A food plant moves sealed packs from reusable crates into white containers. Two people do it by hand: they bend to the bottom layers, reach over the top ones, and stack the empties themselves. The plant wants one crate unpacking and stacking cell. One person feeds full crates, a second moves the packs, and empties leave in nested piles that nobody has lifted.

Full crates come five high, 295 mm apart, on 1200 x 800 pallets. Containers stand 1700 mm high on 1200 x 1000 pallets. Pallets are 145 mm high. A crate is 600 x 400 x 300 mm, its lower 160 mm set in, with a 100 x 26 mm hand hole in each side, centred 45 mm below the rim. Empties nest at 140 mm, but only if all face one way, and they arrive either way round. Finished piles are drawn by hand onto a floor pallet.

The hall is chilled and hosed down daily. Its floor takes anchors but may not be cut. The maker is a small stainless fabricator; one order cannot pay for dies or moulds.

| Need | Target or limit |
|---|---|
| Cells a year | 1 |
| Rate | 6 crates a minute |
| Crate | 2 kg empty, 20 kg full; one sent on full must not be dropped |
| Loaded pallet | 1000 kg |
| Finished pile | ten crates, 20 kg; four waiting clear of the machinery |
| Crate handles, where people lift | 800 to 1300 mm above their feet |
| Floor space, ceiling | 6.5 x 7 m, 3.5 m |
| Doorway for delivery | 2.5 x 2.5 m |
| Mass | 3500 kg |
| Supply | 400 V three-phase, 5.5 kW; air at 6 bar |
| Wash-down | IP65 |
| Any raised work place | ISO 14122-3; 1500 N for a person |
| Price, installed | €160,000 |

The designer's answer:

**1. Raise the people, not the pallets' starting point**

- On a floor-level layout the top crate's handles are at 145 + 4 x 295 + 255 = 1580 mm and the bottom ones at 400 mm. Both miss the 800 to 1300 mm band. A pit is ruled out, so people stand on a deck and each pallet rises beside them.
- A closed scissor lift is 357 mm high. With pallet and containers it reaches 357 + 145 + 1700 = 2202 mm. The bay walls end 900 mm above the deck, so a deck at 1420 mm puts their top at 2320 mm, above the full load.
- To bring the last crate level with that top, the lift travels 2320 - 145 - 357 = 1818 mm. It has 1900 mm.
- The lifts are bought double scissors in painted steel. The price aim decides this: special stainless lifts would cost more, and the paint will need care in the wash. The plant must be asked whether it allows paint there; its answer isn't in yet.
- Load, table and half the arms weigh about 11.6 kN. The ram gives 7854 mm² x 18 MPa = 141 kN, about 14 kN at the table in its lowest position.

**2. Build the pile from below**

- A gripper that lowers each crate would need hoses and cables over 1.8 m of travel. Instead the crate stays at one height and a passive carriage lifts the pile to it.
- A pile is 300 + 9 x 140 = 1560 mm high. On tines at 172 mm it reaches 1732 mm and must leave under the crate supports, whose arms and rails reach down to 1835 mm. That sets the conveyor at 1980 mm.
- The crate rim is then 860 mm above the deck. The packer's table is level with it, so packs lifted over the rim move straight across.

**3. One quarter turn solves three problems**

- Crates arrive with their 600 mm side across the line and rest on two belts 536 mm apart. Turned a quarter, the 400 mm side passes down between the slider beds, which are 510 mm apart. Withdrawing supports would need two more actuators.
- Turning left or right makes every crate face the same way, so it nests.
- Turned piles take 400 mm of the exit lane, not 600.
- Acetal fingers enter the hand holes. Their 30 degree ramps lift the crate 16 mm, over 10 mm stops. A full crate puts 98 N on each side; at friction 0.25 the ramp asks about 95 N, and each 25 mm cylinder gives 227 N.
- A full crate has an inertia of 20 x (0.6² + 0.4²) / 12 = 0.87 kg m², and the head adds about 0.4. The 30 N m servo reaches 120 degrees/s in about 0.1 s.

**4. The carriage**

- Pile and carriage weigh about 40 kg, or 392 N. The pile, 510 mm behind the rods, puts 100 N m on the guides; arm and tines add about 18, and the belts, which pull 46 mm in front of the rods, about 36. With guides 165 mm apart that is 154 / 0.165 = 933 N on the upper pair and on the lower. At friction 0.2 this adds 373 N: 765 N at steady speed, and about 920 N while it speeds up at 2 m/s².
- The 50 N m gearmotor on 400 mm-a-turn pulleys gives 780 N, and 1400 N at its peak. The margin at steady speed is small, so the friction must be tested; if it is above 0.2, the guides must sit further apart. Its brake holds the pile.
- Belts suit this reach and the wash better than a long greased screw. Acetal bushes slide on 30 mm stainless rods.

**5. Conveyors**

- On the line a crate's foot is 356 mm long in the direction of travel, so rollers at 100 mm pitch always keep at least three under it.
- The long bed has accumulating rollers that slip at 6% of their load. Two held crates ask 392 x 0.06 = 24 N; with the rollers' own drag I allow 45 N. A wet round belt passes about 65 N, an estimate to be tested.
- The loading table waits 170 mm higher than the line, so the loader lowers each crate less. A 63 mm cylinder gives 1870 N for about 60 kg. Lowered, the table meets two belts that rise 10 mm above the corner's rollers and carry the crate onto the line; their 50 mm cylinder gives 1178 N for about 35 kg.
- The table, corner, long bed and support belts share one 0.37 kW gearmotor type. This serves the price and leaves one spare to stock.
- Seven piles on the lane chains drag 7 x 196 x 0.2 = 274 N. The drive's 110 N m at a 60.6 mm radius gives 1815 N. It sits at the upstream end, so each chain is tensioned to 250 N to keep its carrying run from going slack.

**6. Frame and deck**

- The deck is 3.04 mm sheet on 50 mm tubes. Its widest clear field is 345 mm. With 1500 N on a 200 mm square, and only that width working, the fixed-edge stress is 57.4 N m / 308 mm³ = 186 MPa, under 304's yield of about 210 MPa.
- 6.35 mm plate would add about 316 kg over 12 m². Ribs of 4 x 50 mm in the wide fields are lighter. A rib spans 1600 mm; with 200 mm of the sheet welded to it, it has about 3300 mm³, so a person at its middle causes 563 N m / 3300 mm³ = 171 MPa.
- Guardrail posts are 12.7 x 40 mm flats on edge. The longest gap is 1.02 m: 306 N x 1056 mm / 3387 mm³ = 95 MPa.
- The knee rail leaves 490 mm under the handrail. 40 mm lower it would leave 530, past the 500 allowed.
- Toe boards end 10 mm above the deck. The posts' pads are therefore no wider than the posts, 40 mm: pads of 44 mm would keep the boards 30 mm up.
- The stair's going is 250 mm, which with two risers makes 250 + 406 = 656 mm. A going of 265 mm would make 671, past the 660 allowed.
- Deck sheet and treads are smooth, so after welding they need an epoxy coat with quartz grit, which the parts list still lacks. Its grip in the wet is to be tested.
- The tower's mesh ends 1.3 m above the deck, low enough to reach over. Mesh therefore closes the tower's top too, all round the head plate.

**7. Making one cell**

- Tubes and bars are sawn, plates laser-cut, channels folded, and the frame TIG welded. Most shapes are therefore a straight length, a flat outline or a simple fold; handrails and the rods that guide the crates are bent.
- Where a tube wall is too thin for a thread, a welded tapped pad or a rivet nut takes the screw.
- Drive pulleys, hub and sockets are turned; shafts are sawn from bar, with milled keyways. Guide blocks are milled aluminium; wear parts are acetal or polyethylene.
- Bought: lifts, gearmotors, cylinders, rollers, belts, chains, bearings, mesh, enclosures and controls.

**8. Cables, hoses and stopping**

- The cabinet stands on two arms under the deck. Cables run in an open, drained tray to a riser at the tower and a branch to the lifts.
- Jaw hoses are tied above and on the head, with a loop between for half a turn. The carriage needs none.
- Stops, door lock and exit curtain remove drive torque, apply brakes, shut the lowering valves and vent the air. Check valves keep jaws and table in place.

**Assembly**

1. Weld deck, walkways, stair, rails, conveyor frame, lane and tower as separate modules.
2. Level the main deck; bolt on walkways, stair and guardrails. The rear rail slides onto its spigot, so the toe board at its end, too low to pass the posts' pads, is welded on last.
3. Set the conveyor frame on its studs; fit cylinders, rollers and drives.
4. While the tower still lies down, fit its carriage and slide in the 2.67 m guide rods from the head end: once it stands, the ceiling is too low for them. Place the lane, lower the tower over it, and anchor both.
5. Fit head, support belts and the carriage's drive.
6. Push the lifts into their bays; fit the cabinet, sensors, guard pane and door; lay cables and hoses.

**Service**

- The corner stop and table guide unscrew so that the rollers under them lift out.
- Lane chains have over one pitch of take-up, so two links can come out.
- Roller belts are welded in place.

**Check against the brief**

The model below still lacks the guard door's two leaves, the rails over the bay walls, the loader's escape stair, toe boards that are complete at the bay walls and the tower, a sensor that tells full crates from empty ones, and the grit coat on deck and treads. All six hold up its release.

- One cell a year: met; no part needs a die or mould.
- Rate: to be tested. Belts in 2.1 s, jaws 0.8, turn 0.75 (the head turns back while the carriage descends), mean carriage stroke 2.0 each way, share of lane step 0.5: about 8.2 s before ramps, against 10 s.
- Full crate held: met in the jaws, 227 N against 95 N; grip to be tested. The carriage isn't made for one: raising a pile with a full crate in it would ask about 1.2 kN, past the gearmotor's steady 780 N. No sensor in the model tells full from empty; one must be added, so that the jaws keep a full crate and the cell stops.
- Pallet 1000 kg: met, 14 kN against 11.6 kN.
- Piles: met; four wait on the lane beyond the curtain and one on the end stand. The stand's top is at 168 mm, so a pile is drawn 23 mm down onto a floor pallet, not lifted.
- Handles: met, 985 mm at the raised table and up to 1155 mm at the bay wall.
- Space: missed while the guard door is open. Shut, the cell takes about 5.5 x 6.2 m with the pallet being filled, and is 3.16 m high. The door swings 1.2 m further out at the front, past the 7 m. It must become two leaves of 0.6 m, each locked to a new rail over the opening: 6.2 + 0.6 = 6.8 m. The right leaf's hinges, and the places and cables of both locks, have to be worked out.
- Doorway: met; the main deck is about 1.8 m wide over its feet and 2.3 m high, and the tower and the stair go in lying down.
- Mass: met on an estimate of 2600 kg; even 15% more would fit.
- Supply: 400 V and 6 bar met; 5.5 kW to be tested. Rated outputs add up to 5.2 kW with one pump running, before losses; at 80% efficiency all drives at once would draw 6.5 kW. The controller therefore never runs a pump together with the table's rollers, the corner or the lane: (5.2 - 1.1) / 0.8 = 5.1 kW.
- IP65: to be tested. Gearmotors and enclosures are IP66; power packs, motor roller, curtains, the controls in the cabinet's door and the switches of guard door, lifts and cylinders must be ordered to suit.
- A person's 1500 N: met for strength; stiffness to be tested.
- ISO 14122-3: missed. Knee rails, the guardrails' toe boards and the stair's going keep to it. But the bay walls' panels end 20 mm above the deck and must reach down to 10, and the deck's edge along the tower, about 90 mm from its mesh, still needs a toe board. Bay walls are also 900 mm high, not 1100, so that crates pass over them. Each bay wall needs a rail at 1100 mm; where crates or packs pass it must be a swing bar, interlocked with the lift so that it is open only while the lift is off its lowest position, where pallets are changed, and the top of the load is at deck level or higher. The bars' hinges and switches, and the room to work past them, have to be worked out.
- Price: not costed, so €160,000 isn't shown; bought parts, shop hours and installation must be priced before release. Bought painted lifts and the shared gearmotor serve it.

Other weak spots: the loading table closes the way to the loader's place, so an escape way is still missing: a second stair must lead down from the end of the rear walkway, and the stop station on the leg there must move clear of it. The stair's opening in the guardrail and its place beside the bay's mouth have to be worked out. Above the tower's head plate the head's home flag turns in the open, 1.6 m above the deck and about 0.5 m in from the rear mesh, so reach to it must be checked.

design.py (build123d, millimetres) builds the pieces and their assembly, and ends with product, the parts list, where each made piece names the folder of its shop programs. Its other words: bodies: what moves as one, the first standing still; joins: how the copies of a body hold; joints: a tree, each at 0 in the pose drawn; stops: copies that meet at the end of a range; loops: pins that close a linkage; couples: gears, screws, belts and cables; cables: drawn only; order: each copy with the way it comes from, and how far; show: about six seconds of the product at work; stands: false if it is held, hung or bolted down; mounted: what a wall, door or bench holds; carries: the load of its use; yearly: how many are made in a year; spec: the ratings, loads, sizes and flows of such a product; drives: what moves each axis; tools: tool points with their payload. Part 1 of 7:

FILE: design.py
"""Crate unpacking and stacking cell: platform, two pallet lifts, roller conveyors, stacking tower and stack lane."""

import math
from contextlib import contextmanager

from build123d import *


def either(half, middle=0):
    return [middle - half, middle + half]


def corners(length, width, x=0, y=0):
    return [(a, b) for a in either(length / 2, x) for b in either(width / 2, y)]


# -------------------- Sizes --------------------

# Stock: sheet gauges, tubes as (width, height, wall), flat bars as (width, height)
THIN_SKIN, SKIN, SHEET, THIN_PLATE, PLATE, MID_PLATE, THICK_PLATE, HEAVY_PLATE, PAD_PLATE = 0.91, 1.52, 3.04, 4.76, 6.35, 7.94, 9.53, 12.7, 15.88
TUBE_60, TUBE_50, TUBE_40, TUBE_30, TUBE_20 = (60, 60, 3), (50, 50, 2.5), (40, 40, 2), (30, 30, 2), (20, 20, 1.5)
LEG_TUBE, STOUT_TUBE, BAR_30 = (50, 50, 2), (30, 30, 3), (30, 30)
HALF_60, HALF_50, HALF_40, HALF_30, HALF_20 = (tube[0] / 2 for tube in (TUBE_60, TUBE_50, TUBE_40, TUBE_30, TUBE_20))
WIRE, CROSS_WIRE, MESH_FINE, MESH_WIDE = 2.5, 2, 22, 100  # slots of 20 at most, which ISO 13857 allows 120 from a nip

# Fasteners, by thread diameter
CLEAR = {5: 5.5, 6: 6.6, 8: 9, 10: 11, 12: 13.5}
PITCH = {5: 0.8, 6: 1, 8: 1.25, 10: 1.5, 12: 1.75, 18: 1, 20: 2.5}
TAP_DRILL = {6: 5, 8: 6.8, 10: 8.5, 12: 10.2, 18: 17, 20: 17.5}
HEXAGON = {6: (10, 4), 8: (13, 5.3), 10: (16, 6.4), 12: (18, 7.5), 20: (30, 12.5)}  # ISO 4017: across flats, head height
CAP_HEAD = {5: (8.5, 4), 6: (10, 5), 8: (13, 6), 10: (16, 8)}  # ISO 4762: head diameter, key
BUTTON_HEAD = {6: (10.5, 3.3, 4), 8: (14, 4.4, 5)}  # ISO 7380: head diameter, height, key
NUT_H = {6: 5.2, 8: 6.8, 12: 10.8, 20: 18}  # ISO 4032
WASHER = (12, 6.4, 1.6)  # ISO 7089, M6
RIVET_NUT_D, RIVET_NUT_L = 9, 10  # M6, flush head, as set
SUNK_HEAD = 2.24  # ISO 10642: head diameter over thread diameter
LEAD_IN = 0.5
TAP_RUNOUT = 3  # pitches of drilled hole under a blind thread

RIGHT, LEFT, BACK, FRONT, UP, DOWN = (1, 0, 0), (-1, 0, 0), (0, 1, 0), (0, -1, 0), (0, 0, 1), (0, 0, -1)
ON = (Align.CENTER, Align.CENTER, Align.MIN)
UNDER = (Align.CENTER, Align.CENTER, Align.MAX)

# Main lines of the cell
DECK_Z = 1420
LINE_X, LINE_Z = 540, 1980  # centre line and carrying height of the upper conveyor
LANE_Y, LANE_Z = -1250, 170  # the same for the stack lane
CRATE_L, CRATE_W, CRATE_H, NEST_PITCH, STACK_PITCH = 600, 400, 300, 140, 295
HAND_HOLE, HAND_HOLE_DROP, CRATE_LIFT = (100, 26), 45, 16
HELD_Z = LINE_Z + CRATE_LIFT

# Platform
FIELD, REAR_Y, NOTCH_Y, FRONT_Y, WING_X = 1650, 4070, -560, -830, 1250  # beam centre lines
EDGE_X = 2 * FIELD
WALK_W = 820  # the three walkways beside and between the pallet bays
WALK_SPAN = WALK_W - 2 * HALF_50
WALK_Y = [FRONT_Y + WALK_SPAN / 2, (FRONT_Y + REAR_Y) / 2, REAR_Y - WALK_SPAN / 2]
WALK_BEAM_Y = [y for middle in WALK_Y for y in either(WALK_SPAN / 2, middle)]
LEFT_LEG_Y = [NOTCH_Y, 0, 1110, 2160, 3280, REAR_Y]
JOIST_Y = [525, 1635, 2435, 2680, 3200, 3675]
BEAM_TOP = DECK_Z - SHEET
BEAM_Z, BEAM_UNDER = BEAM_TOP - HALF_50, BEAM_TOP - 2 * HALF_50
DECK_PANEL_L, WIDE_PANEL_W = FIELD + HALF_50, 1110
CABINET, CABINET_STAY_L, CABINET_STAY_X = (900, 920, 280), 22, 140
CABINET_Z = BEAM_UNDER - CABINET_STAY_L - CABINET[1]
LEG_Z, TIE_Z, UPPER_TIE_Z, BRACE_RUN = 95, 230, CABINET_Z - BAR_30[0] - HALF_50, 340
FOOT_THREAD, FOOT_H, FOOT_BASE_D, FOOT_BASE_H, FOOT_TAB = 20, 135, 50, 22, (130, 50, 4)
LEGS = [(0, y) for y in LEFT_LEG_Y] + [(FIELD, y) for y in WALK_BEAM_Y]
JOIST_LINES, DECK_RIB, FREE_SPAN = sorted(LEFT_LEG_Y + JOIST_Y), (4, 50), 400
RIB_Y = [(a + b) / 2 for a, b in zip(JOIST_LINES, JOIST_LINES[1:]) if b - a > FREE_SPAN]
SPLICE, SPLICE_PAD, SPLICE_BOLTS = PAD_PLATE + PLATE, 40, either(335) + either(60)  # walkways and stair are bolted on
WALK_START_X = FIELD + HALF_50 + SPLICE

# Guardrails, 1100 high
RAIL_D, RAIL_WALL, RAIL_BEND, RAIL_Z, KNEE_D, KNEE_Z = 33.7, 2.6, 70, 2505, 16, 1990
POST_W, POST_T, POST_PAD, POST_BOLTS = 40, HEAVY_PLATE, (40, 90), [(0, -30), (0, 30)]
POST_Z = DECK_Z + PAD_PLATE + POST_T
TOE_BAR, TOE_Z = (3, 100), 1480
TOE_IN = POST_W / 2 + TOE_BAR[0] / 2
LEFT_POST_Y, REAR_POST_X = [-40 + 675 * k for k in range(6)] + [3910], [220 + 718 * k for k in range(5)]
REAR_END_POST_Y, FRONT_END_POST_Y, FRONT_POST_X = [3370, 3810], [-640, -125], [1370, 1890, 2470]
RAIL_START_Y, RAIL_SPLICE_X, REAR_RAIL_END_Y, FRONT_RAIL_END_Y, WING_RAIL_END_Y = -540, 150, 3335, -95, -620
LEFT_RAIL = [(0, RAIL_START_Y), (0, REAR_Y), (RAIL_SPLICE_X, REAR_Y)]
REAR_RAIL = [(RAIL_SPLICE_X, REAR_Y), (EDGE_X, REAR_Y), (EDGE_X, REAR_RAIL_END_Y)]
FRONT_RAIL = [(WING_X, WING_RAIL_END_Y), (WING_X, FRONT_Y), (EDGE_X, FRONT_Y), (EDGE_X, FRONT_RAIL_END_Y)]
END_RAIL_L, ELBOW_LEG = REAR_Y - REAR_RAIL_END_Y, 110
KNEE_ELBOW = [(ELBOW_LEG, 0), (0, 0), (0, ELBOW_LEG)]
RAIL_SPIGOT = (28, 80)

# Stair
RISERS, GOING, TREAD_W, TREAD_LIP, STRINGER_BAND, STRINGER_RIB = 7, 250, 770, 40, 130, 30
TREAD_OVERLAP, LANDING_PAD_Y = 10, 402
RISE, STAIR_X, STAIR_Y = DECK_Z / RISERS, EDGE_X + HALF_50 + SPLICE, WALK_Y[1]
SLOPE = RISE / GOING
STAIR_ANGLE, STAIR_SECANT = math.degrees(math.atan(SLOPE)), math.hypot(1, SLOPE)
STRINGER_RUN, STRINGER_SOLE = 1590, 260
STAIR_POST_BAR, STAIR_POST_X, NEWEL_X, STAIR_HEAD_X, STAIR_KNEE_X, STAIR_POST_L = (10, 30), [3475, 3938, 4401], 4865, 3185, 3250, 1050
NEWEL_L = STAIR_POST_L - SHEET * STAIR_SECANT
STAIR_RAIL_END_X, STAIR_RETURN_Z, STAIR_KNEE_DROP = 5060, 810, 560
STAIR_RAIL = [(STAIR_HEAD_X - 10, RAIL_Z), (STAIR_KNEE_X, RAIL_Z), (STAIR_RAIL_END_X, RAIL_Z - SLOPE * (STAIR_RAIL_END_X - STAIR_KNEE_X)), (NEWEL_X + 32, STAIR_RETURN_Z)]

# Pallet bays
BAY_TOP, BAY_L, BAY_POST_X, BAY_SCREW_Z, BAY_PANEL_GAP = 2320, 1640, [15, 470, 1170, 1625], [1730, 2200], 20
BAY_Y = [(a + b) / 2 for a, b in zip(WALK_Y, WALK_Y[1:])]
BAY_W = WALK_BEAM_Y[2] - WALK_BEAM_Y[1]
BAY_PANEL_H = BAY_TOP - DECK_Z - BAY_PANEL_GAP
BAY_PANEL_Z = BAY_TOP - BAY_PANEL_H / 2
SKIRT, SKIRT_LIP, SKIRT_Z, SKIRT_SCREWS = (1690, 1200), 40, 735, either(550)  # the bays' walls under the deck
BAY_CURTAIN_L, FLOOR_STATION_Z = 1140, 1100

# Cage under the deck
CAGE_X, CAGE_L, CAGE_Y, CAGE_Z = 70, 1460, [JOIST_Y[2], JOIST_Y[4]], 500
CAGE_W, CAGE_H = CAGE_Y[1] - CAGE_Y[0], 840

# Shafts 25 h7, keys 8 x 7 to DIN 6885, flange bearings UCF205
SHAFT_D, BORE_D, KEY_W, KEY_H, KEY_L, KEY_SEAT = 25, 25.03, 8, 7, 32, 4
KEY_FLOOR, KEYSEAT_L = SHAFT_D / 2 - KEY_SEAT, KEY_L + 0.2
FLANGE_BOLTS = corners(70, 70)
BEARING_SIDE, BEARING_FLANGE, BEARING_HUB, BEARING_H, BEARING_RING, BEARING_L, BEARING_GRUB_Z, SHAFT_HOLE = 95, 14, 68, 27, 35, 36, 31.5, 40

# Right-angle gearmotors, IP66, with a hollow shaft; the mounting face is z = 0 and the motor points along x
GEARBOX_SIDE, GEARBOX_W, MOTOR_FACE, MOTOR_AXIS, HOLLOW_D, HOLLOW_DEPTH, GEAR_KEY_Z, SHAFT_REACH = 100, 90, 75, 55, 40, 84, 40, 70
CROWN_D, CROWN_W = 80, 20
SMALL_MOTOR, LIFT_MOTOR = (106, 190), (110, 260)  # diameter, length
TERMINAL_BOX, TERMINAL_X, TERMINAL_TOP = (70, 70, 44), MOTOR_FACE + 55, 130

# Guided air cylinders: width, thickness, body length less stroke, guide rod diameter, guide spacing, yoke thickness
GUIDED_25, GUIDED_50, GUIDED_63 = (90, 42, 40, 12, 64, 10), (148, 64, 50, 20, 110, 14), (162, 78, 75, 25, 120, 14)
YOKE_GAP, CYLINDER_FLOOR = 4, 16
SMALL_YOKE_BOLTS, SIDE_BOLTS = [(-16, 0), (16, 0)], corners(32, 36, 0, 30)
YOKE_BOLTS, REAR_BOLTS = corners(60, 40), corners(100, 44)

# Rod guides and their clamps; barrel sensors M18 x 1
GUIDE_D, CLAMP_D, CLAMP_HEAD, KNOB_D, KNOB_H, KNOB_STUD = 16, 28, 20, 40, 25, 16
SENSOR_D, SENSOR_L, SENSOR_NOSE, SENSOR_BRACKET_W, SENSOR_H = 18, 55, 12, 40, 60
FLARE_L, FLARE_ANGLE = 150, 12  # each guide begins with a lead-in
FLARE = [(-FLARE_L, FLARE_L * math.tan(math.radians(FLARE_ANGLE))), (0, 0)]

# Roller beds. In a bed's own frame x runs along it from its end, y is up from the rollers' axes, z across from the drive side
ROLLER_D, ROLLER_WALL, ROLLER_PITCH, ROLLER_GAP, ROLLER_HUB, SPINDLE_D, SPINDLE_TAP = 50, 1.5, 100, 4, 52, 14, 16
CORD_D, CORD_PITCH_D, GROOVE_Z, MOTOR_DROP = 6, 43, [18, 32, 46], 150
SIDE_H, SIDE_FLANGE, SIDE_TOP = 100, 36, 20
SIDE_UNDER, FLANGE_MIDDLE = SIDE_TOP - SIDE_H, 22
LINE_W, TABLE_W, SHORT_BED, LONG_BED = 640, 510, 7, 27  # widths between the sides; rollers
ROLLER_Z, LINE_START_Y = LINE_Z - ROLLER_D / 2, -520
CORNER_START_Y = LINE_START_Y + LONG_BED * ROLLER_PITCH
LINE_END_Y = CORNER_START_Y + SHORT_BED * ROLLER_PITCH
LINE_LEG_Y, LEG_PAD = [LINE_START_Y + HALF_40, 600, 1300, 2210, LINE_END_Y - HALF_40], 70
FOOT_HOLES, DECK_STUD = either(FOOT_TAB[0] / 2 - 18), (12, 20)
FRICTION_SEAT = 30  # of a friction roller's tube on its drive head
LONG_MOTOR_AT, CORNER_MOTOR_AT, TABLE_MOTOR_AT = 9, 2, 5  # the rollers that the gearmotors drive
MOTOR_PLATE_W, PULLEY_NECK, PULLEY_RIM, PULLEY_THREAD = 110, 32, 6, (8, 18)
PULLEY_STEPS = [(SHAFT_D, SHAFT_REACH), (PULLEY_NECK, GROOVE_Z[0] - PULLEY_RIM), (ROLLER_D, 2 * PULLEY_RIM)]  # diameter and length, from the stub's end
PULLEY_GROOVE = (CORD_PITCH_D - CORD_D, CORD_D + 1, SHAFT_REACH + GROOVE_Z[0])  # floor, width, middle from the stub's end
END_GUIDE_H, END_GUIDE_BAR = 230, 28
END_FLARE, END_FLARE_L, END_FLARE_ANGLE = (6, 100), 55, 20
CORNER_STOP, CORNER_STOP_L, CORNER_STOP_X, CORNER_GUSSET, CORNER_GUSSET_Y = (10, 40), 425, LINE_X - 282, (60, 65), [2480, 2780]
CORNER_STOP_Y, CORNER_SCREW_H, GUSSET_THREAD = 2450, CORNER_GUSSET[1] - CORNER_STOP[1] / 2, (6, 16)
CORNER_BEAM_X, CORNER_BEAM_Z, CRATE_WAY_Y = CORNER_STOP_X + 20, LINE_Z + 64, 290
TABLE_GUIDE, TABLE_GUIDE_L, TABLE_GUIDE_LEAN, TABLE_GUIDE_AT, TABLE_GUSSET_X = (6, 60), 640, 30, (190, 5), either(250)

# Loading table, corner transfer and stops
TABLE_X, TABLE_Y, TABLE_STROKE = 1272, 2680, 160  # a finger's room of 25 stays all round the table
TRANSFER_STROKE, TRANSFER_X, TRANSFER_SPAN, TRANSFER_W, TRANSFER_TRACK = 20, 570, 370, 250, 200
WHEEL_D, WHEEL_W, TRANSFER_BELT_W, TRANSFER_BELT_T, WHEEL_LIP = 170, 22, 16, 2.5, 1.5
WHEEL_HUB, WHEEL_SCREW_Z = (82, 11), WHEEL_W / 2 + 5  # wheel and hub rise between two rollers
MOTOR_STUB, MOTOR_STUB_FLATS, MOTOR_STUB_BORE = (12, 20), 10, 6  # the motor roller's hollow fixed shaft
WHEEL_STEPS, WHEEL_BORE, WHEEL_GROOVE = [WHEEL_HUB, (WHEEL_D + 2 * WHEEL_LIP, WHEEL_W)], ROLLER_D - 0.1, (WHEEL_D, TRANSFER_BELT_W + 1, WHEEL_HUB[1] + WHEEL_W / 2)
TRANSFER_Z = LINE_Z - TRANSFER_STROKE / 2 - TRANSFER_BELT_T - WHEEL_D / 2
TABLE_ROLLER_Z = ROLLER_Z + TRANSFER_STROKE / 2  # lowered, the table is level with the raised transfer
CASSETTE_DROP, CASSETTE_H, STAND_PLATE, TABLE_PLATE, TABLE_TIES = 100, 122, (170, 90), (220, 160), 140
TRANSFER_BASE_Z = TRANSFER_Z - CASSETTE_DROP - GUIDED_50[2] - TRANSFER_STROKE - YOKE_GAP - GUIDED_50[5]
TABLE_BASE_Z = TABLE_ROLLER_Z + SIDE_UNDER - THICK_PLATE - GUIDED_63[2] - TABLE_STROKE - YOKE_GAP - GUIDED_63[5]
STOP_Y, STOP_STROKE, BLADE, BLADE_NOTCH, BLADE_FLOOR, STOP_PLATE = [1080, 380], 30, (200, 80, 20), 80, 30, (80, 110)
BLADE_Z = LINE_Z - 5 - BLADE[1]
COLUMN_X, COLUMN_Y, COLUMN_W, COLUMN_LEG, COLUMN_TOP = 1570, 2322, 110, 40, 2170

# Side guides, entry hood and work table
LINE_GUIDE_GAP, LINE_GUIDE_L, LINE_CLAMP_Y, LINE_CLAMP_H, LINE_STUB_L = 580, 1760, [520, 1350, 2100], 115, 80
HOOD_Y, HOOD_TOP, HOOD_GUIDE_L = [-490, 220], 2335, 750
HOOD_FLOOR_L = 800
LINE_GUIDE, HOOD_GUIDE = [*FLARE, (LINE_GUIDE_L, 0)], [*FLARE, (HOOD_GUIDE_L, 0)]
HOOD_W, HOOD_L, HOOD_H = LINE_W + 2 * FLANGE_MIDDLE, HOOD_Y[1] - HOOD_Y[0], HOOD_TOP - ROLLER_Z - SIDE_TOP
BENCH_X, BENCH_Y, BENCH_Z, BENCH_TOP = 1235, 655, 2280, (650, 570, 15)
BENCH_TRACK, BENCH_TIE_X, BENCH_REST_X, BENCH_START_X = BENCH_TOP[1] - 2 * HALF_30, [1100, 1540], 1630, BENCH_X - BENCH_TOP[0] / 2
BENCH_SCREWS = corners(440, BENCH_TRACK)
FLAP_TAIL, FLAP_Z, FLAP_PIN_L, FLAP_OFFSET, FLAP_STOP = 55, BENCH_Z - BENCH_TOP[2] - HALF_30, BENCH_TOP[1] + 2, 5, (10, 40)
FLAP_X, FLAP_EAR_H = BENCH_START_X + FLAP_TAIL, 30
FLAP_OPEN = 90 + math.degrees(math.asin((HALF_40 + FLAP_OFFSET) / math.hypot(FLAP_TAIL + SKIN, HALF_30)) - math.atan(HALF_30 / (FLAP_TAIL + SKIN)))

# Stack lane
CHAIN_PITCH, CHAIN_LINKS, SPROCKET_TEETH = 12.7, 564, 30  # roller chain 08A to ISO 606
LANE_W, LANE_SIDE_H, LANE_DRIVE_X, LANE_SPLICE_X, LANE_OVERHANG, SHAFT_NOTCH = 660, 100, 200, 1700, 60, 34
LANE_X = [LANE_DRIVE_X, LANE_DRIVE_X + (CHAIN_LINKS - SPROCKET_TEETH) * CHAIN_PITCH / 2]
TAKE_UP, JACK_LUG, JACK_AXIS, JACK_SCREW_L = (-3, 17), (30, 26), 11, 45  # the return shaft's travel: over one pitch, so that two links can come out
SPROCKET_D, SPROCKET_W, CHAIN_T, CHAIN_W, CHAIN_TAB, CHAIN_TRACK = 120, 40, 10, 82.5, 6, 340
LANE_SHAFT_Z, CHAIN_Y = LANE_Z - CHAIN_T - SPROCKET_D / 2, either(CHAIN_TRACK / 2, LANE_Y)
LANE_SLOT, LANE_SLOT_X, LANE_TIE_X, LANE_FOOT_X = (285, 32), [2150, 2635, 3120], [420, 1060, LANE_SPLICE_X, 2390, 2880, 3400], [800, 1835, 2950]
WEAR_STRIP, STRIPS, STRIP_GAP, STRIP_SCREWS, CARRIER_L = (40, 10), 4, 8, [40, 240], 3220
STRIP_STARTS = [k * CARRIER_L / STRIPS for k in range(STRIPS)]
CARRIER_SCREWS = [start + x for start in STRIP_STARTS for x in STRIP_SCREWS]
CARRIER_X, CARRIER_TOP = (sum(LANE_X) - CARRIER_L) / 2, LANE_Z - CHAIN_T - WEAR_STRIP[1]
LANE_TIE_Z, RETURN_ROD_Z, LANE_RELIEF = CARRIER_TOP - 2 * HALF_30 - HALF_40, 2 * LANE_SHAFT_Z - LANE_Z - GUIDE_D / 2, 14
TUNNEL_X, TUNNEL_SLOT = [1150, 1370, 1540], (CLEAR[8], 28, 4)  # the tunnel's posts are bolted to the lane's sides
HUB_D, HUB_L, HUB_GRUB = 45, 14, 10
LANE_SHAFT_END = LANE_W / 2 - 2
LANE_KEYS = either(CHAIN_TRACK / 2)
LANE_GEAR_KEY = LANE_W / 2 + THICK_PLATE + GEAR_KEY_Z

# Lane rail and end stand
FENCE_X, FENCE_Y, FENCE_H, FENCE_BAR_Z, FENCE_UPRIGHT_X = [1650, 3525], -1682, 1035, [365, 1012], [1965 + 415 * k for k in range(4)]
FENCE_CLAMP_X, FENCE_CLAMP_H, FENCE_STUB_L, FENCE_GUIDE_X, FENCE_GUIDE_Y = [1865, 2590, 3315], 20, 135, [1550, 3560], LANE_Y - (CRATE_L + GUIDE_D) / 2 - 6
FENCE_GUIDE = [*FLARE, (FENCE_GUIDE_X[1] - FENCE_GUIDE_X[0], 0)]
MUTING_X, MUTING_TOP = 1450, 1120  # the cell on this post sees a pile leave the curtain, and ends the lane's step
MUTING_BEAM_X, MUTING_Z, MUTING_ARM_X = [1075, 1325], 236, [1050, TUNNEL_X[1] + HALF_30]  # both before the curtain
BASE_PLATE, ANCHOR_HOLES = 130, corners(96, 96)
STAND_Z, STAND_PAD = LANE_Z - 2, (100, 60)  # a pile steps down onto the stand
STAND_X, STAND_L, STAND_W, STAND_LIP, STAND_LEGS = 3980, 570, 670, 45, (490, 590)
STAND_BEAM_X = 3790  # where the chains leave a pile

# Tower frame
TOWER_X, TOWER_Y, HEAD_Z = either(490, LINE_X), [-1690, -705], 2760
HEAD_UNDER = HEAD_Z - THICK_PLATE
TOWER_W, TOWER_D = TOWER_X[1] - TOWER_X[0], TOWER_Y[1] - TOWER_Y[0]
HEAD_W, HEAD_EAR, HEAD_FRONT_Y, HEAD_LIP_X = 720, 50, -1880, [90, 900]
REAR_RAIL_Z, LEFT_RAIL_Z, ARM_Z, SILL_Z = [270, 890, 1630], [330, 720, 1630], 1855, 90
SHELF_W, SHELF_D, SHELF_Z = 630, 225, 95

# Carriage: T10 x 25 belts on 40-tooth pulleys, 400 a turn
ROD_D, ROD_X, ROD_Y, SOCKET_D, SOCKET_H, BUFFER_H = 30, either(185, LINE_X), -1760, 50, 30, 25
SOCKET_BORE = ROD_D + 0.4  # room for the welding jig's error
LIFT_Y, LIFT_Z, IDLER_Z, LIFT_PULLEY_D, LIFT_TEETH, BELT_PITCH, BELT_W, BELT_T, PULLEY_W = -1870, 2640, 200, 125, 40, 10, 25, 2, 30
LIFT_FLANGE, STRAND_FLANGE, FLANGE_T = 6, 2, 2  # of pulleys and idlers alike
BELT_TOOTH = (4.4, 2.5)  # T10 to ISO 17396: width and height of a tooth, on a back of BELT_T
LIFT_GEAR_X, LIFT_BEARING_X, IDLER_SPAN, IDLER_STUD_D, IDLER_BRACKET = 265, either(130, LINE_X), 64, 24, (90, 150)
LIFT_KEYS = [LIFT_GEAR_X - GEAR_KEY_Z, *ROD_X]
CARRIAGE_RANGE = (-10, 1990)
CARRIAGE_PLATE, CARRIAGE_Z, BLOCK_Z = (496, 230), 140, [160, 325]
BLOCK_W, BLOCK_H, BLOCK_BACK, BLOCK_BOLTS, CLAMP_SCREWS, BUSH_D = 70, 40, 30, either(26), either(22), 38
BUSH_STEPS, BUSH_BORE, BUSH_GROOVE = [(BUSH_D + 0.1, BLOCK_H)], ROD_D + 0.3, (BUSH_D - 3, 7, BLOCK_H / 2)
BELT_CLAMP, CLAMP_BOLTS = (50, 20 * BELT_PITCH, 15), corners(34, 50) + corners(34, 150)  # ten teeth and four screws for each end of the belt
BACKING_W, CLAMP_RISE = 64, (BLOCK_H + BELT_CLAMP[1]) / 2
BLOCK_FRONT = ROD_Y - LIFT_Y - LIFT_PULLEY_D / 2 - BELT_T - MID_PLATE
TOP_BUFFER_Z = BLOCK_Z[1] + BLOCK_H + CARRIAGE_RANGE[1]
FORK_TUBE, FORK_X, FORK_Z, FORK_L = (25, 50, 2), 310, 192, 745
TINE_Y, TINE_L, TINE_H, TINE_TOP = either(255, LANE_Y), 440, 35, LANE_Z + 2
NEST_RISE = HELD_Z - NEST_PITCH - TINE_TOP  # until the crate on the tines nests the one in the jaws

# Support belts: T10 x 25 on 20-tooth pulleys
STRAND_X, STRAND_Y, STRAND_PULLEY_D, STRAND_TEETH, BEAM_GAP = either(268, LINE_X), [-600, -1540], 62, 20, 600
STRAND_Z, STRAND_SPAN = LINE_Z - BELT_T - STRAND_PULLEY_D / 2, STRAND_Y[0] - STRAND_Y[1]
STRAND_ARM_Y, SLIDER, SLIDER_L, SLIDER_SCREWS, SLIDER_HOLE = [-800, -1440], (45, 20), 820, [-280, 0, 280], 7.5
STRAND_GEAR_X = LINE_X - BEAM_GAP / 2 - THICK_PLATE
STRAND_KEYS = [STRAND_GEAR_X - GEAR_KEY_Z, *STRAND_X]
STRAND_TOP, STRAND_UNDER, STRAND_TAIL = STRAND_Z + STRAND_PULLEY_D / 2, ARM_Z + HALF_40, LINE_START_Y - STRAND_Y[0] - 4
SLIDER_Z = LINE_Z - BELT_T - BELT_TOOTH[1] - SLIDER[1] / 2
CRATE_STOP_Y, CRATE_STOP_H, CRATE_STOP_REACH, CRATE_STOP_LAP, HEAD_BEAM_AT = LANE_Y - 179, 10, 54, (15, 25), (23, 30)
DRIVE_COVER, COVER_SCREWS = (BEAM_GAP + 2 * THICK_PLATE, 138), corners(BEAM_GAP - BAR_30[0], 106)

MOUNT_POSTS, MOUNT_POST_D, MOUNT_POST_L, MOUNT_D, MAST_X, MAST_H = corners(90, 136), 20, 130, 196, 690, 178
FLAG_W, FLAG_REACH = 20, 50
SERVO_Z, MOUNT_THREAD = HEAD_Z + MOUNT_POST_L + THICK_PLATE, (8, 14)
SERVO_CASE, SERVO_X, SERVO_SIDE, SERVO_L = (220, 110, 70), -100, 90, 190
JAW_STROKE, JAW_R, JAW_Z, JAW_BEAM, JAW_W = 100, CRATE_L / 2 + 2, HELD_Z + CRATE_H + 38, (100, 580), 104
FINGER, FINGER_L, FINGER_TIP, FINGER_RAMP, FINGER_TAPER = (24, 98), 46, 3, 30, 18
HOSE_HANGER, HOSE_DROP, HOSE_HOLES, HOSE_HANGER_Y = (66, 100), 80, either(15), [-800, -1050]
JAW_BEAM_Z, FINGER_Z, FINGER_SCREWS = JAW_Z + GUIDED_25[1] / 2, HELD_Z + CRATE_H - HAND_HOLE_DROP + (HAND_HOLE[1] - FINGER[0]) / 2, either(22)
HEAD_HUB_STEPS, HEAD_HUB_BORE, HEAD_HUB_BOLTS = [(40, 28), (88, 12)], SHAFT_D + 0.1, corners(48, 48)

# Guards
GUARD_X, GUARD_FRONT_Y, GUARD_Z, GUARD_RAIL_Z, GUARD_UPRIGHT_Y = [-130, TUNNEL_X[0]], -2035, [50, 2770], [70, 985, 1835, 2750], -1420
GUARD_H, GUARD_SIDE_Y, HINGE_POST_X = GUARD_Z[1] - GUARD_Z[0], GUARD_FRONT_Y + HALF_50 + HALF_40, -115
GUARD_D, STAY_Z, STAY_RUN = TOWER_Y[1] - GUARD_SIDE_Y, [150, 1250, 2700], (GUARD_X[1] - TOWER_X[1], TOWER_Y[0] - HALF_60 - GUARD_FRONT_Y - HALF_50)
HINGE_D, HINGE_L, HINGE_PIN, HINGE_LUG, HINGE_Z = 16, 80, 9, 10, [150, 1390, 2650]
HINGE_X, DOOR_FACE_Y = HINGE_POST_X + HALF_50 + HINGE_LUG, GUARD_FRONT_Y - HALF_50
DOOR_X = [HINGE_X + HINGE_LUG + HALF_30, GUARD_X[1] - HALF_50 - 5 - HALF_30]
DOOR_W, DOOR_BAR, STRIKE, STRIKE_Z = DOOR_X[1] - DOOR_X[0], 20, (62, 120), 1390
TUNNEL_END_X, TUNNEL_Y, TUNNEL_TOP = 1620, either(LANE_W / 2 + THICK_PLATE + HEAVY_PLATE + HALF_30, LANE_Y), 2130
CURTAIN, CURTAIN_Z, CURTAIN_SCREWS = (30, 30, 1560), 280, [20, 1540]
HEADER_Z = CURTAIN_Z + CURTAIN[2] + 2
HEADER = (TUNNEL_Y[1] - TUNNEL_Y[0] - 2 * HALF_30, TUNNEL_TOP - HEADER_Z)  # shuts the tunnel above the light curtain
TOP_MESH_Y = [GUARD_FRONT_Y + 10, HEAD_FRONT_Y + 15, TOWER_Y[1] + HALF_30]  # mesh shuts the tower's top round the head plate
TOP_SIDE, TOP_FRONT = (350, TOP_MESH_Y[2] - TOP_MESH_Y[1]), (GUARD_X[1] - HINGE_POST_X - 2 * HALF_50, TOP_MESH_Y[1] - TOP_MESH_Y[0])
REAR_UPPER_H, REAR_STRIP_W, REAR_MESH_TOP, THROAT_L, THROAT_H = 390, 175, STRAND_UNDER - 5, 165, 336  # the mesh between hood and tower
CORNER_MESH_W = [TOWER_X[0] - HALF_60 - GUARD_X[0], GUARD_X[1] - HALF_30 - TOWER_X[1] - HALF_60]
THROAT_W = BEAM_GAP + 30
WINDOW = (GUARD_D - 2 * HALF_40, GUARD_RAIL_Z[3] - GUARD_RAIL_Z[2] - 2 * HALF_40)  # the left guard's upper field
PANE_T, PANE_LAP, PANE_HOLE, PANE_BOLTS = 5, 15, 11, corners(*(side - BAR_30[0] for side in WINDOW))  # its clear pane has room to grow round the bolts
PANE_BOLTS += [(0, y) for y in either((WINDOW[1] - BAR_30[0]) / 2)]

INTERLOCK, INTERLOCK_SCREWS = (30, 90, 22), [(0, y) for y in either(35)]

# Pallet lifts: double scissors, each arm along its own x from its lower pin
SCISSOR_X, SCISSOR_Z, SCISSOR_L, SCISSOR_ANGLE, SCISSOR_LOW, SCISSOR_TRAVEL = 1770, 75, 1300, 23, 5, 1900
SCISSOR_BAR, INNER_TRACK, OUTER_TRACK, SCISSOR_PIN, SCISSOR_TIE = (80, 30), 640, 701, 36, 50
LIFT_BED, LIFT_TOP, LIFT_SKIN, LIFT_CHANNEL, LIFT_WHEEL_D, LIFT_MARGIN = (1420, 840), (1420, 1000), 6, 44, 60, 60
RAM_FOOT, RAM_EYE_AT, RAM_TUBE, RAM_BORE, RAM_ROD, RAM_EYE, RAM_CLOSED = 1200, (520, 110), 115, 100, 56, (76, 46), 705
STAGE_RUN, STAGE_RISE = (SCISSOR_L * part(math.radians(SCISSOR_ANGLE)) for part in (math.cos, math.sin))
TABLE_OVER_PIN, LIFT_ANCHORS = 55, corners(1100, 500, SCISSOR_L / 2)
LIFT_TOP_Z = SCISSOR_Z + 2 * STAGE_RISE + TABLE_OVER_PIN
LIFT_DOWN = round(2 * SCISSOR_L * math.sin(math.radians(SCISSOR_LOW)) - 2 * STAGE_RISE)
PACK_TANK, PACK_MOTOR, PACK_X = (400, 260, 240), (170, 290), [2200, 2950]
TRIP_BAR, TRIP_DROP, TRIP_HANGER_D = (15, 25), 40, 12

# Cabinet and valve box. Their own x runs to the front of the cell, y up from the floor of the box, z from the back wall to the door
CABINET_Y, CABINET_BACK_X, BOX_WALL, DOOR_T, BOX_BOLTS = 480, 280, 1.5, 20, [80, 200]
VALVE_BOX, VALVE_BOX_Y, VALVE_BLOCK = (360, 500, 240), -300, (260, 120, 70)
BOX_BOLT_IN, SEALING_WASHER = 70, (19, 8.4, 2)
CABINET_ARM_Y = either(CABINET[0] / 2 - BOX_BOLT_IN, CABINET_Y) + either(VALVE_BOX[0] / 2 - BOX_BOLT_IN, VALVE_BOX_Y)
ROOF_BOLT = (CABINET_Y - JOIST_Y[0], CABINET_BACK_X - CABINET_STAY_X)
DIN_RAIL, DIN_RAIL_Y, BACK_PLATE, VALVE_RAIL_Y = (35, 7.5), [200, 480, 730], 4, [110, 330]  # EN 60715 top-hat rails
DRIVE_MODULE, CONTROL_MODULE, SLIM_MODULE, TERMINAL_ROW = (72, 190, 150), (130, 110, 100), (54, 90, 80), (780, 56, 60)
ENTRY_Y, ENTRY_PITCH, ENTRY_HOLES, ENTRY_HOLE_D, ENTRY_FRAME = 840, 16, 48, 12, (790, 50, 14)
BUTTON_HOLE, BUTTON_D, ISOLATOR_AT, ISOLATOR_PLATE = 22.5, 30, (205, 610), 66  # door controls to IEC 60947-5-1
KEY_SWITCH_AT, LAMP_AT, START_AT, STOP_AT, LOCKS = (95, 757), (240, 770), (350, 785), (350, 740), corners(72, 758, 20, 490)
CONTACT_BLOCK = (BUTTON_D, 40, 45)
STATION, STATION_FLANGE, STATION_AT, STATION_SCREWS = (70, 150, 55), 4, (530, 215), [(0, -88), (0, 88)]
LOADER_STATION_AT = (-STATION_AT[0], STATION_AT[1])  # at the rear work place

# Cable ways
TRAY_X, TRAY_W, TRAY_Y, TRAY_Z, TRAY_LIP, DECK_SLOT_Y, RISER_Y = 660, 480, [-570, 2260], 1150, 40, 1750, -660
TRAY_L, DRAIN, DRAINS, DRAIN_PITCH = (TRAY_Y[1] - TRAY_Y[0]) / 2, (400, 60), 5, 280
RISER_BACK_Y, RISER_Z, CABLE_HOLE, COLUMN_HOLE = RISER_Y - 8, TRAY_Z - 20, 16, (COLUMN_X + 25, COLUMN_Y + 22)
BRANCH_X, BRANCH_L, BRANCH_W, BRANCH_Z, BRANCH_OUTLET, OUTLET_PITCH = [1290, 2100, 2850], 750, 150, TRAY_Z + 75, (60, 120), 300
BRANCH_Y = JOIST_Y[1] - HALF_20 - BRANCH_W / 2
POWER_D, SIGNAL_D, HOSE_D, OIL_HOSE_D, LOOM_D, LOOM_RISE = 10, 5, 8, 16, 3, 25
CABLE_BUSH = (20, 2, 8)  # diameter and thickness of its flange, length of its shank
HOSE_WAY, HOSE_WAY_PITCH, HOSE_BUSH_HOLE, HOSE_BUSH_D = 2 * HOSE_D + 1, 24, 22, 26  # for a cylinder's two hoses and its switches' lead

# What the cell carries: stack-and-nest crates, cartons, packs, pallets and the two operators
CRATE_SHOULDER, CRATE_STEP, CRATE_DRAFT, CRATE_WALL, PILE, LAYERS = 160, 12, 10, 5, 10, 5
PACK, PACK_LID, CARTON = (430, 280, 138), (376, 226, 1), (564, 464, 1700)
PALLET_H, PALLET_DECK, PALLET_FOOT, PALLET, EURO_PALLET = 145, 35, 130, (1200, 1000), (1200, 800)
WHITE_LOAD, BLUE_LOAD, SPARE_PALLET = (2338, 595), (2368, 2602), (4805, -975)
EMPTY_CRATE_Y, FULL_CRATE_Y, LINE_STEP, TABLE_CRATE_X, TABLE_TOP = 615, [1325, 1970], 700, 1295, TABLE_ROLLER_Z + TABLE_STROKE + ROLLER_D / 2
LANE_PILE_X, LANE_CRATE_X, STAND_PILE_X = [1120] + [2068 + 415 * k for k in range(4)], 1640, 3932
LANE_STEP = (MUTING_X + CRATE_W / 2 - LINE_X) / 2  # a pile rests once before the curtain, and next behind it
ENTRY_RUN, FEED_RUN = EMPTY_CRATE_Y - LANE_Y, TABLE_CRATE_X - LINE_X
SPARE_PILES = [(5010, -1232), (5010, -630), (4596, -630)]
OPERATORS = [(1223, 3302, FRONT), (1221, -16, BACK)]
TORSO = [(830, 130, 190), (900, 195, 290), (980, 205, 315), (1100, 205, 330), (1300, 240, 390), (1400, 205, 385), (1450, 155, 300), (1480, 110, 170)]  # height, depth, width
LEG = [(0, 150, 100), (100, 100, 90), (480, 125, 120), (800, 190, 185), (980, 170, 170)]
SKULL, HEAD_AT, HIP, SHOULDER, ELBOW, WRIST = (108, 92, 128), 1605, 100, (0, 232, 1395), (10, 250, 1130), (225, 245, 1060)
LIMB_END = 35


# -------------------- Sections, features and families of bought parts --------------------

def at(x, y, z, axis=UP, across=None):
    """The place of a piece whose own z points along axis, and its own x along across."""
    return Plane((x, y, z), x_dir=across or (BACK if abs(axis[0]) == 1 else RIGHT), z_dir=axis).location


def box_section(tube):
    width, height, wall = tube
    with BuildSketch() as section:
        RectangleRounded(width, height, wall)
        Rectangle(width - 2 * wall, height - 2 * wall, mode=Mode.SUBTRACT)
    return section.sketch


def blank(length, width, radius=0, x=0, y=0):
    with BuildSketch() as section:
        with Locations((x, y)):
            RectangleRounded(length, width, radius) if radius else Rectangle(length, width)
    return section.sketch


def outline(points, radius=0):
    clockwise = sum((b[0] - a[0]) * (b[1] + a[1]) for a, b in zip(points, [*points[1:], points[0]])) > 0
    with BuildSketch() as section:
        Polygon(*(points[::-1] if clockwise else points), align=None)
        if radius:
            fillet(section.vertices(), radius)
    return section.sketch


def channel_section(width, leg, t):
    """A folded channel across x: its web lies on z = 0, its legs rise, and the inside radius is the thickness and a quarter."""
    with BuildSketch(Plane.YZ) as section:
        Rectangle(width, leg, align=(Align.CENTER, Align.MIN))
        with Locations((0, t)):
            Rectangle(width - 2 * t, leg, align=(Align.CENTER, Align.MIN), mode=Mode.SUBTRACT)
        fillet(section.vertices().group_by(Axis.Y)[1], bend_radius(t))
        fillet(section.vertices().group_by(Axis.Y)[0], bend_radius(t) + t)
    return section.sketch


def bend_radius(t):
    return math.ceil(1.25 * t)


def drill(points, d, depth=None, plane=Plane.XY):
    """Holes at points of a plane: right through, or to a depth under it."""
    with Locations(*[plane.location * Pos(*point) for point in points]):
        Cylinder(d / 2, depth, align=UNDER, mode=Mode.SUBTRACT) if depth else Hole(d / 2)


def blind_threads(points, d, depth, plane):
    drill(points, d, depth, plane)
    drill(points, TAP_DRILL[d], depth + TAP_RUNOUT * PITCH[d], plane)


def mitre(z, angle, keep):
    """A saw cut through the axis at z, which rises along x by the angle."""
    split(bisect_by=Plane((0, 0, z), z_dir=(-math.sin(math.radians(angle)), 0, math.cos(math.radians(angle)))), keep=keep)


def wire_mesh(width, height):
    """Welded mesh from the origin: close wires along x, on wide-set wires along y."""
    rows, columns, gap = math.ceil(height / MESH_FINE), max(2, round(width / MESH_WIDE)), 0.1
    with BuildPart() as mesh:
        with BuildSketch(Pos(width / 2, height / 2)):
            Rectangle(width, height)
            Rectangle(width - 2 * WIRE, height - 2 * WIRE, mode=Mode.SUBTRACT)
        extrude(amount=WIRE + CROSS_WIRE + 3 * gap)
        with Locations(*[at(k * width / columns, WIRE, WIRE / 2 + gap, BACK) for k in range(1, columns)]):
            Cylinder(WIRE / 2, height - 2 * WIRE, align=ON)
        with Locations(*[at(WIRE, k * height / rows, WIRE + CROSS_WIRE / 2 + 2 * gap, RIGHT) for k in range(1, rows)]):
            Cylinder(CROSS_WIRE / 2, width - 2 * WIRE, align=ON)
    return mesh.part


def hexagon(across_flats, z=0):
    with BuildSketch(Plane.XY.offset(z)) as section:
        RegularPolygon(across_flats / 2, 6, major_radius=False)
    return section.sketch


def hexagon_bolt(d, length):
    with BuildPart() as bolt:
        extrude(hexagon(HEXAGON[d][0]), HEXAGON[d][1])
        Cylinder(d / 2, length, align=UNDER)
    return bolt.part


def hexagon_nut(d):
    with BuildPart() as nut:
        extrude(hexagon(HEXAGON[d][0]), NUT_H[d])
        Hole(d / 2)
    return nut.part


def cap_screw(d, length):
    with BuildPart() as screw:
        Cylinder(CAP_HEAD[d][0] / 2, d, align=ON)
        Cylinder(d / 2, length, align=UNDER)
        extrude(hexagon(CAP_HEAD[d][1], d), -d / 2, mode=Mode.SUBTRACT)
    return screw.part


def button_screw(d, length):
    head, height, key = BUTTON_HEAD[d]
    with BuildPart() as screw:
        Cone(head / 2, d / 2, height, align=ON)
        Cylinder(d / 2, length, align=UNDER)
        extrude(hexagon(key, height), -d / 3, mode=Mode.SUBTRACT)
    return screw.part


def sunk_screw(d, length):
    with BuildPart() as screw:
        Cone(d / 2, SUNK_HEAD * d / 2, (SUNK_HEAD - 1) * d / 2, align=UNDER)
        Cylinder(d / 2, length, align=UNDER)
        extrude(hexagon(BUTTON_HEAD[d][2]), -d / 3, mode=Mode.SUBTRACT)
    return screw.part


def set_screw(d, length):
    with BuildPart() as screw:
        Cylinder(d / 2, length, align=UNDER)
        extrude(hexagon(d / 2), -d / 3, mode=Mode.SUBTRACT)
    return screw.part


def bent_rail(points, d=RAIL_D, wall=RAIL_WALL):
    with BuildPart() as rail:
        with BuildLine() as path:
            FilletPolyline(*points, radius=RAIL_BEND)
        with BuildSketch(Plane((*points[0], 0), z_dir=Vector(*points[1]) - Vector(*points[0]))):
            Circle(d / 2)
            if wall:
                Circle(d / 2 - wall, mode=Mode.SUBTRACT)
        sweep(path=path.wire())
    return rail.part


def keyed_bore(z=0):
    with BuildSketch(Plane.XY.offset(z)) as section:
        Circle(BORE_D / 2)
        Rectangle(KEY_FLOOR + KEY_H + 0.3, KEY_W + 0.04, align=(Align.MIN, Align.CENTER))
    return section.sketch


def keyseats(heights):
    """The floors of keyseats on the x side of a shaft along z."""
    with BuildSketch(Plane.YZ.offset(KEY_FLOOR)) as section:
        with Locations(*[(0, z) for z in heights]):
            SlotOverall(KEYSEAT_L, KEY_W, rotation=90)
    return section.sketch


def lathe_profile(points):
    """Points (radius, z), for a revolve about z."""
    with BuildSketch(Plane.XZ) as section:
        add(outline(points))
    return section.sketch


def turned(top, steps, bore=0, groove=None):
    """Steps (diameter, length) from the top down, with a lead-in at both ends."""
    with BuildPart() as part:
        for k, (d, length) in enumerate(steps):
            with Locations((0, 0, top - sum(above for _, above in steps[:k]))):
                Cylinder(d / 2, length, align=UNDER)
        if bore:
            drill([(0, 0)], bore)
        rims = part.edges().filter_by(GeomType.CIRCLE).group_by(Axis.Z)
        chamfer(rims[0] + rims[-1], LEAD_IN)
        if groove:
            floor, width, middle = groove
            with BuildSketch(Plane.XZ):
                add(blank(floor, width, 0, floor, top - middle))
            revolve(axis=Axis.Z, mode=Mode.SUBTRACT)
    return part.part


def gearbox(motor):
    with BuildPart() as case:
        extrude(blank(GEARBOX_SIDE, GEARBOX_SIDE, 14), GEARBOX_W - 4)
        Cylinder(CROWN_D / 2, GEARBOX_W, align=ON)
        with Locations(at(GEARBOX_SIDE / 2 - 5, 0, MOTOR_AXIS, RIGHT)):
            Cone(30, motor[0] / 2 - 4, MOTOR_FACE - GEARBOX_SIDE / 2 + 5, align=ON)
        with Locations((0, 0, GEARBOX_W / 2)):
            Cylinder(CROWN_D / 2 + 1, CROWN_W + 0.2, mode=Mode.SUBTRACT)
        drill([(0, 0)], HOLLOW_D + 0.1)
        drill(FLANGE_BOLTS, 8, 16, Plane.YX)
    return case.part


def hollow_shaft():
    with BuildPart() as shaft:
        Cylinder(HOLLOW_D / 2, GEARBOX_W, align=ON)
        with Locations((0, 0, GEARBOX_W / 2)):
            Cylinder(CROWN_D / 2, CROWN_W)
        extrude(keyed_bore(), HOLLOW_DEPTH, mode=Mode.SUBTRACT)
        drill([(0, 0)], CLEAR[8])
    return shaft.part


def motor_can(motor):
    d, length = motor
    with BuildPart() as can:
        with Locations(at(MOTOR_FACE, 0, MOTOR_AXIS, RIGHT)):
            Cylinder(d / 2 - 4, length, align=ON)
        with Locations(at(MOTOR_FACE + length, 0, MOTOR_AXIS, RIGHT)):
            Cylinder(d / 2, length * 0.4, align=UNDER)
        fillet(can.edges().group_by(Axis.X)[-1], 8)
        with Locations((TERMINAL_X, 0, TERMINAL_TOP)):
            Box(*TERMINAL_BOX, align=UNDER)
    return can.part


def yoke_face(size, stroke):
    return size[2] + stroke + YOKE_GAP + size[5]


def cylinder_body(size, stroke):
    width, thickness, extra, guide, spacing, _ = size
    with BuildPart() as body:
        extrude(blank(width, thickness, 4), extra + stroke)
        drill([(x, 0) for x in (0, *either(spacing / 2))], guide + 0.1, extra + stroke - CYLINDER_FLOOR, Plane.XY.offset(extra + stroke))
        drill(*cylinder_mount(size))
    return body.part


def cylinder_mount(size):
    return (SIDE_BOLTS, 6, 12, Plane.XZ.offset(size[1] / 2)) if size == GUIDED_25 else ([(y, x) for x, y in REAR_BOLTS], 8, 14, Plane.YX)


def cylinder_yoke(size, stroke):
    width, thickness, _, guide, spacing, plate = size
    with BuildPart() as yoke:
        with Locations((0, 0, yoke_face(size, stroke))):
            Box(width - 2, thickness - 4, plate, align=UNDER)
            with Locations(*[(x, 0) for x in (0, *either(spacing / 2))]):
                Cylinder(guide / 2, yoke_face(size, stroke) - CYLINDER_FLOOR, align=UNDER)
        drill(*yoke_mount(size, stroke))
    return yoke.part


def yoke_mount(size, stroke):
    return (*((SMALL_YOKE_BOLTS, 6) if size == GUIDED_25 else (YOKE_BOLTS, 8)), size[5], Plane.XY.offset(yoke_face(size, stroke)))


def star_knob():
    with BuildPart() as knob:
        with Locations((0, 0, KNOB_H)):
            Cylinder(KNOB_D / 2, KNOB_H / 2, align=UNDER)
        with PolarLocations(KNOB_D / 2 + 2, 5):
            Hole(7)
        Cylinder(9, KNOB_H, align=ON)
        Cylinder(4, KNOB_STUD, align=UNDER)
    return knob.part


def clamp_post(height):
    """A guide's stub passes through it at that height, and a knob in its end bears on the stub."""
    with BuildPart() as post:
        Cylinder(CLAMP_D / 2, height + CLAMP_HEAD, align=ON)
        drill([(0, height + 0.25)], GUIDE_D + 0.5, plane=Plane.YZ)
        drill([(0, 0)], 8, CLAMP_HEAD, Plane.XY.offset(height + CLAMP_HEAD))
    return post.part

def conveyor_side(rollers):
    with BuildPart() as side:
        extrude(channel_section(SIDE_H, SIDE_FLANGE, SHEET), rollers * ROLLER_PITCH / 2, both=True)
        drill([((k - (rollers - 1) / 2) * ROLLER_PITCH, SIDE_H / 2 - SIDE_TOP) for k in range(rollers)], CLEAR[8])
    return side.part


def roller_notches(grooves):
    outer, floor = ROLLER_D / 2, (CORD_PITCH_D - CORD_D) / 2
    return [point for z in grooves for point in ((outer, z - 5), (floor, z - 2.5), (floor, z + 2.5), (outer, z + 5))]


def roller_shell(width, grooves=()):
    """The tube with a bearing in each end, and grooves for round belts."""
    bore, inner, outer, far = SPINDLE_D / 2 + 0.05, ROLLER_D / 2 - ROLLER_WALL, ROLLER_D / 2, width - ROLLER_GAP
    with BuildPart() as shell:
        revolve(lathe_profile([(bore, ROLLER_GAP), (outer, ROLLER_GAP), *roller_notches(grooves), (outer, far), (bore, far), (bore, far - 15), (inner, far - 15), (inner, ROLLER_HUB + 2), (bore, ROLLER_HUB + 2)]), Axis.Z)
    return shell.part


def roller_spindle(width, tapped_from=0):
    with BuildPart() as spindle:
        Cylinder(SPINDLE_D / 2, width, align=ON)
        for end in spindle_ends(width):
            with Locations(end):
                Cylinder(SPINDLE_D / 2 + 3, ROLLER_GAP - 0.2, align=UNDER)
        for end in spindle_ends(width)[tapped_from:]:
            drill([(0, 0)], 8, SPINDLE_TAP, end)
    return spindle.part


def spindle_ends(width):
    return Plane.YX, Plane.XY.offset(width)


def round_belt(span):
    radius = CORD_PITCH_D / 2
    with BuildPart() as belt:
        with BuildLine() as middle:
            Line((0, radius), (span, radius))
            ThreePointArc((span, radius), (span + radius, 0), (span, -radius))
            Line((span, -radius), (0, -radius))
            ThreePointArc((0, -radius), (-radius, 0), (0, radius))
        with BuildSketch(Plane((0, radius, 0), x_dir=BACK, z_dir=RIGHT)):
            Circle(CORD_D / 2)
        sweep(path=middle.wire())
    return belt.part


def flat_loop(span, wheel, thickness, width):
    """A belt or chain round two like wheels at x = 0 and x = span."""
    with BuildPart() as belt:
        with BuildSketch():
            with Locations((span / 2, 0)):
                SlotCenterToCenter(span, wheel + 2 * thickness)
                SlotCenterToCenter(span, wheel, mode=Mode.SUBTRACT)
        extrude(amount=width / 2, both=True)
    return belt.part


def toothed_wheel(d, width, teeth, flange=0):
    """A keyed pulley or sprocket about z, with its hub and set screw on the +z side."""
    with BuildPart() as wheel:
        with BuildSketch():
            Circle(d / 2)
            with PolarLocations(d / 2, teeth):
                Rectangle(5, 1.2 * d / teeth, mode=Mode.SUBTRACT)
        extrude(amount=width / 2, both=True)
        if flange:
            with Locations(*[(0, 0, z) for z in either(width / 2)]):
                Cylinder(d / 2 + flange, FLANGE_T)
        Cylinder(HUB_D / 2, width / 2 + HUB_L, align=ON)
        extrude(keyed_bore(), width + HUB_L, both=True, mode=Mode.SUBTRACT)
        drill(*hub_screw(width))
    return wheel.part


def hub_screw(width):
    return [(0, (width + HUB_L) / 2)], 6, HUB_GRUB + 1, Plane.XZ.offset(HUB_D / 2)


def keyed_shaft(start, end, keys):
    with BuildPart() as shaft:
        with Locations((0, 0, start)):
            Cylinder(SHAFT_D / 2, end - start, align=ON)
        extrude(keyseats(keys), KEY_H, mode=Mode.SUBTRACT)
    return shaft.part


def shaft_notch(angle):
    """The way by which a shaft with its wheels enters a plate."""
    with BuildSketch() as section:
        with Locations(Rot(0, 0, angle) * Pos(BEARING_SIDE / 2, 0)):
            SlotCenterToCenter(BEARING_SIDE, SHAFT_NOTCH)
    return section.sketch


def lane_side(start, end, take_up=0):
    """The shaft is at the origin; away from its bearing the lower edge is relieved."""
    with BuildSketch() as section:
        add(blank(end - start, LANE_SIDE_H - LANE_RELIEF, 2, (start + end) / 2, LANE_RELIEF / 2))
        add(blank(2 * LANE_OVERHANG + take_up, LANE_SIDE_H, 2, take_up / 2))
    return section.sketch


def lane_head_side():
    with BuildSketch() as section:
        add(lane_side(-LANE_OVERHANG, LANE_SPLICE_X - LANE_X[0]))
        for x in TUNNEL_X:
            add(blank(*TUNNEL_SLOT, x - LANE_X[0]), mode=Mode.SUBTRACT)
    return section.sketch


def hanger_outline():
    """From the cross shaft's axis up to the head plate, and back to the front top rail."""
    half, top, back = MOTOR_PLATE_W / 2, HEAD_UNDER - LIFT_Z, TOWER_Y[0] - HALF_60 - LIFT_Y
    lip = HEAD_FRONT_Y + 2 * HALF_30 + 5 - LIFT_Y
    return outline([(-half, -half), (half, -half), (back, top - 2 * HALF_60), (back, top), (lip, top), (lip, top - 2 * HALF_40), (-half, half)], 3)


def strand_beam_outline():
    """From the drive shaft's axis along x to the idler; it stays under the belt where the crate turns."""
    half, low, high = MOTOR_PLATE_W / 2, STRAND_UNDER - STRAND_Z, STRAND_PULLEY_D / 2
    return outline([(-STRAND_TAIL, low), (STRAND_SPAN + 35, low), (STRAND_SPAN + 35, high), (half + 20, high), (half, half), (-STRAND_TAIL, half)], 4)


def strand_beam(holes):
    with BuildPart() as beam:
        extrude(strand_beam_outline(), THICK_PLATE)
        extrude(shaft_notch(-90), THICK_PLATE, mode=Mode.SUBTRACT)
        extrude(blank(24, CLEAR[10], 5, STRAND_SPAN), THICK_PLATE, mode=Mode.SUBTRACT)  # take-up
        drill([(STRAND_SPAN / 2 + x, SLIDER_Z - STRAND_Z) for x in SLIDER_SCREWS], 6)
        drill(FLANGE_BOLTS, holes)
    return beam.part


def idler_wheel(d, flange):
    with BuildPart() as wheel:
        Cylinder(d / 2, PULLEY_W)
        with Locations(*[(0, 0, z) for z in either(PULLEY_W / 2)]):
            Cylinder(d / 2 + flange, FLANGE_T)
        Cylinder(IDLER_STUD_D / 2 + 4.1, 10.2, mode=Mode.SUBTRACT)
        drill([(0, 0)], IDLER_STUD_D + 0.1)
    return wheel.part


def idler_stud(reach):
    with BuildPart() as stud:
        with Locations((0, 0, IDLER_SPAN / 2)):
            Cylinder(IDLER_STUD_D / 2, IDLER_SPAN / 2 + reach, align=UNDER)
        Cylinder(IDLER_STUD_D / 2 + 4, 10)
        drill([(0, 0)], 10)
    return stud.part


def cross_rounds(points, d, length, y=0, mode=Mode.ADD):
    """Pins, ties or holes along y, at points (x, z)."""
    with Locations(*[at(x, y, z, BACK) for x, z in points]):
        Cylinder(d / 2, length, mode=mode)


def scissor_arms(track):
    with BuildPart() as arms:
        with BuildSketch(*[Plane.XZ.offset(y) for y in either(track / 2)]):
            with Locations((SCISSOR_L / 2, 0)):
                SlotCenterToCenter(SCISSOR_L, SCISSOR_BAR[0])
        extrude(amount=SCISSOR_BAR[1] / 2, both=True)
    return arms.part


def inner_scissor():
    with BuildPart() as frame:
        add(scissor_arms(INNER_TRACK))
        cross_rounds([(SCISSOR_L / 8, 0)], SCISSOR_TIE, INNER_TRACK)
        for y in either(OUTER_TRACK / 2 - 5):
            cross_rounds([(SCISSOR_L / 2, 0)], SCISSOR_PIN, SCISSOR_BAR[1] + 10, y)
    return frame.part


def lift_wheels(x, track):
    """A wheel outside each arm, which runs in the channel."""
    rail = (OUTER_TRACK + SCISSOR_BAR[1] + 1) / 2
    for side in (-1, 1):
        cross_rounds([(x, 0)], SCISSOR_PIN, rail - track / 2 + 2, side * (rail + track / 2) / 2)
        cross_rounds([(x, 0)], LIFT_WHEEL_D, SCISSOR_BAR[1], side * (rail + SCISSOR_BAR[1] / 2))
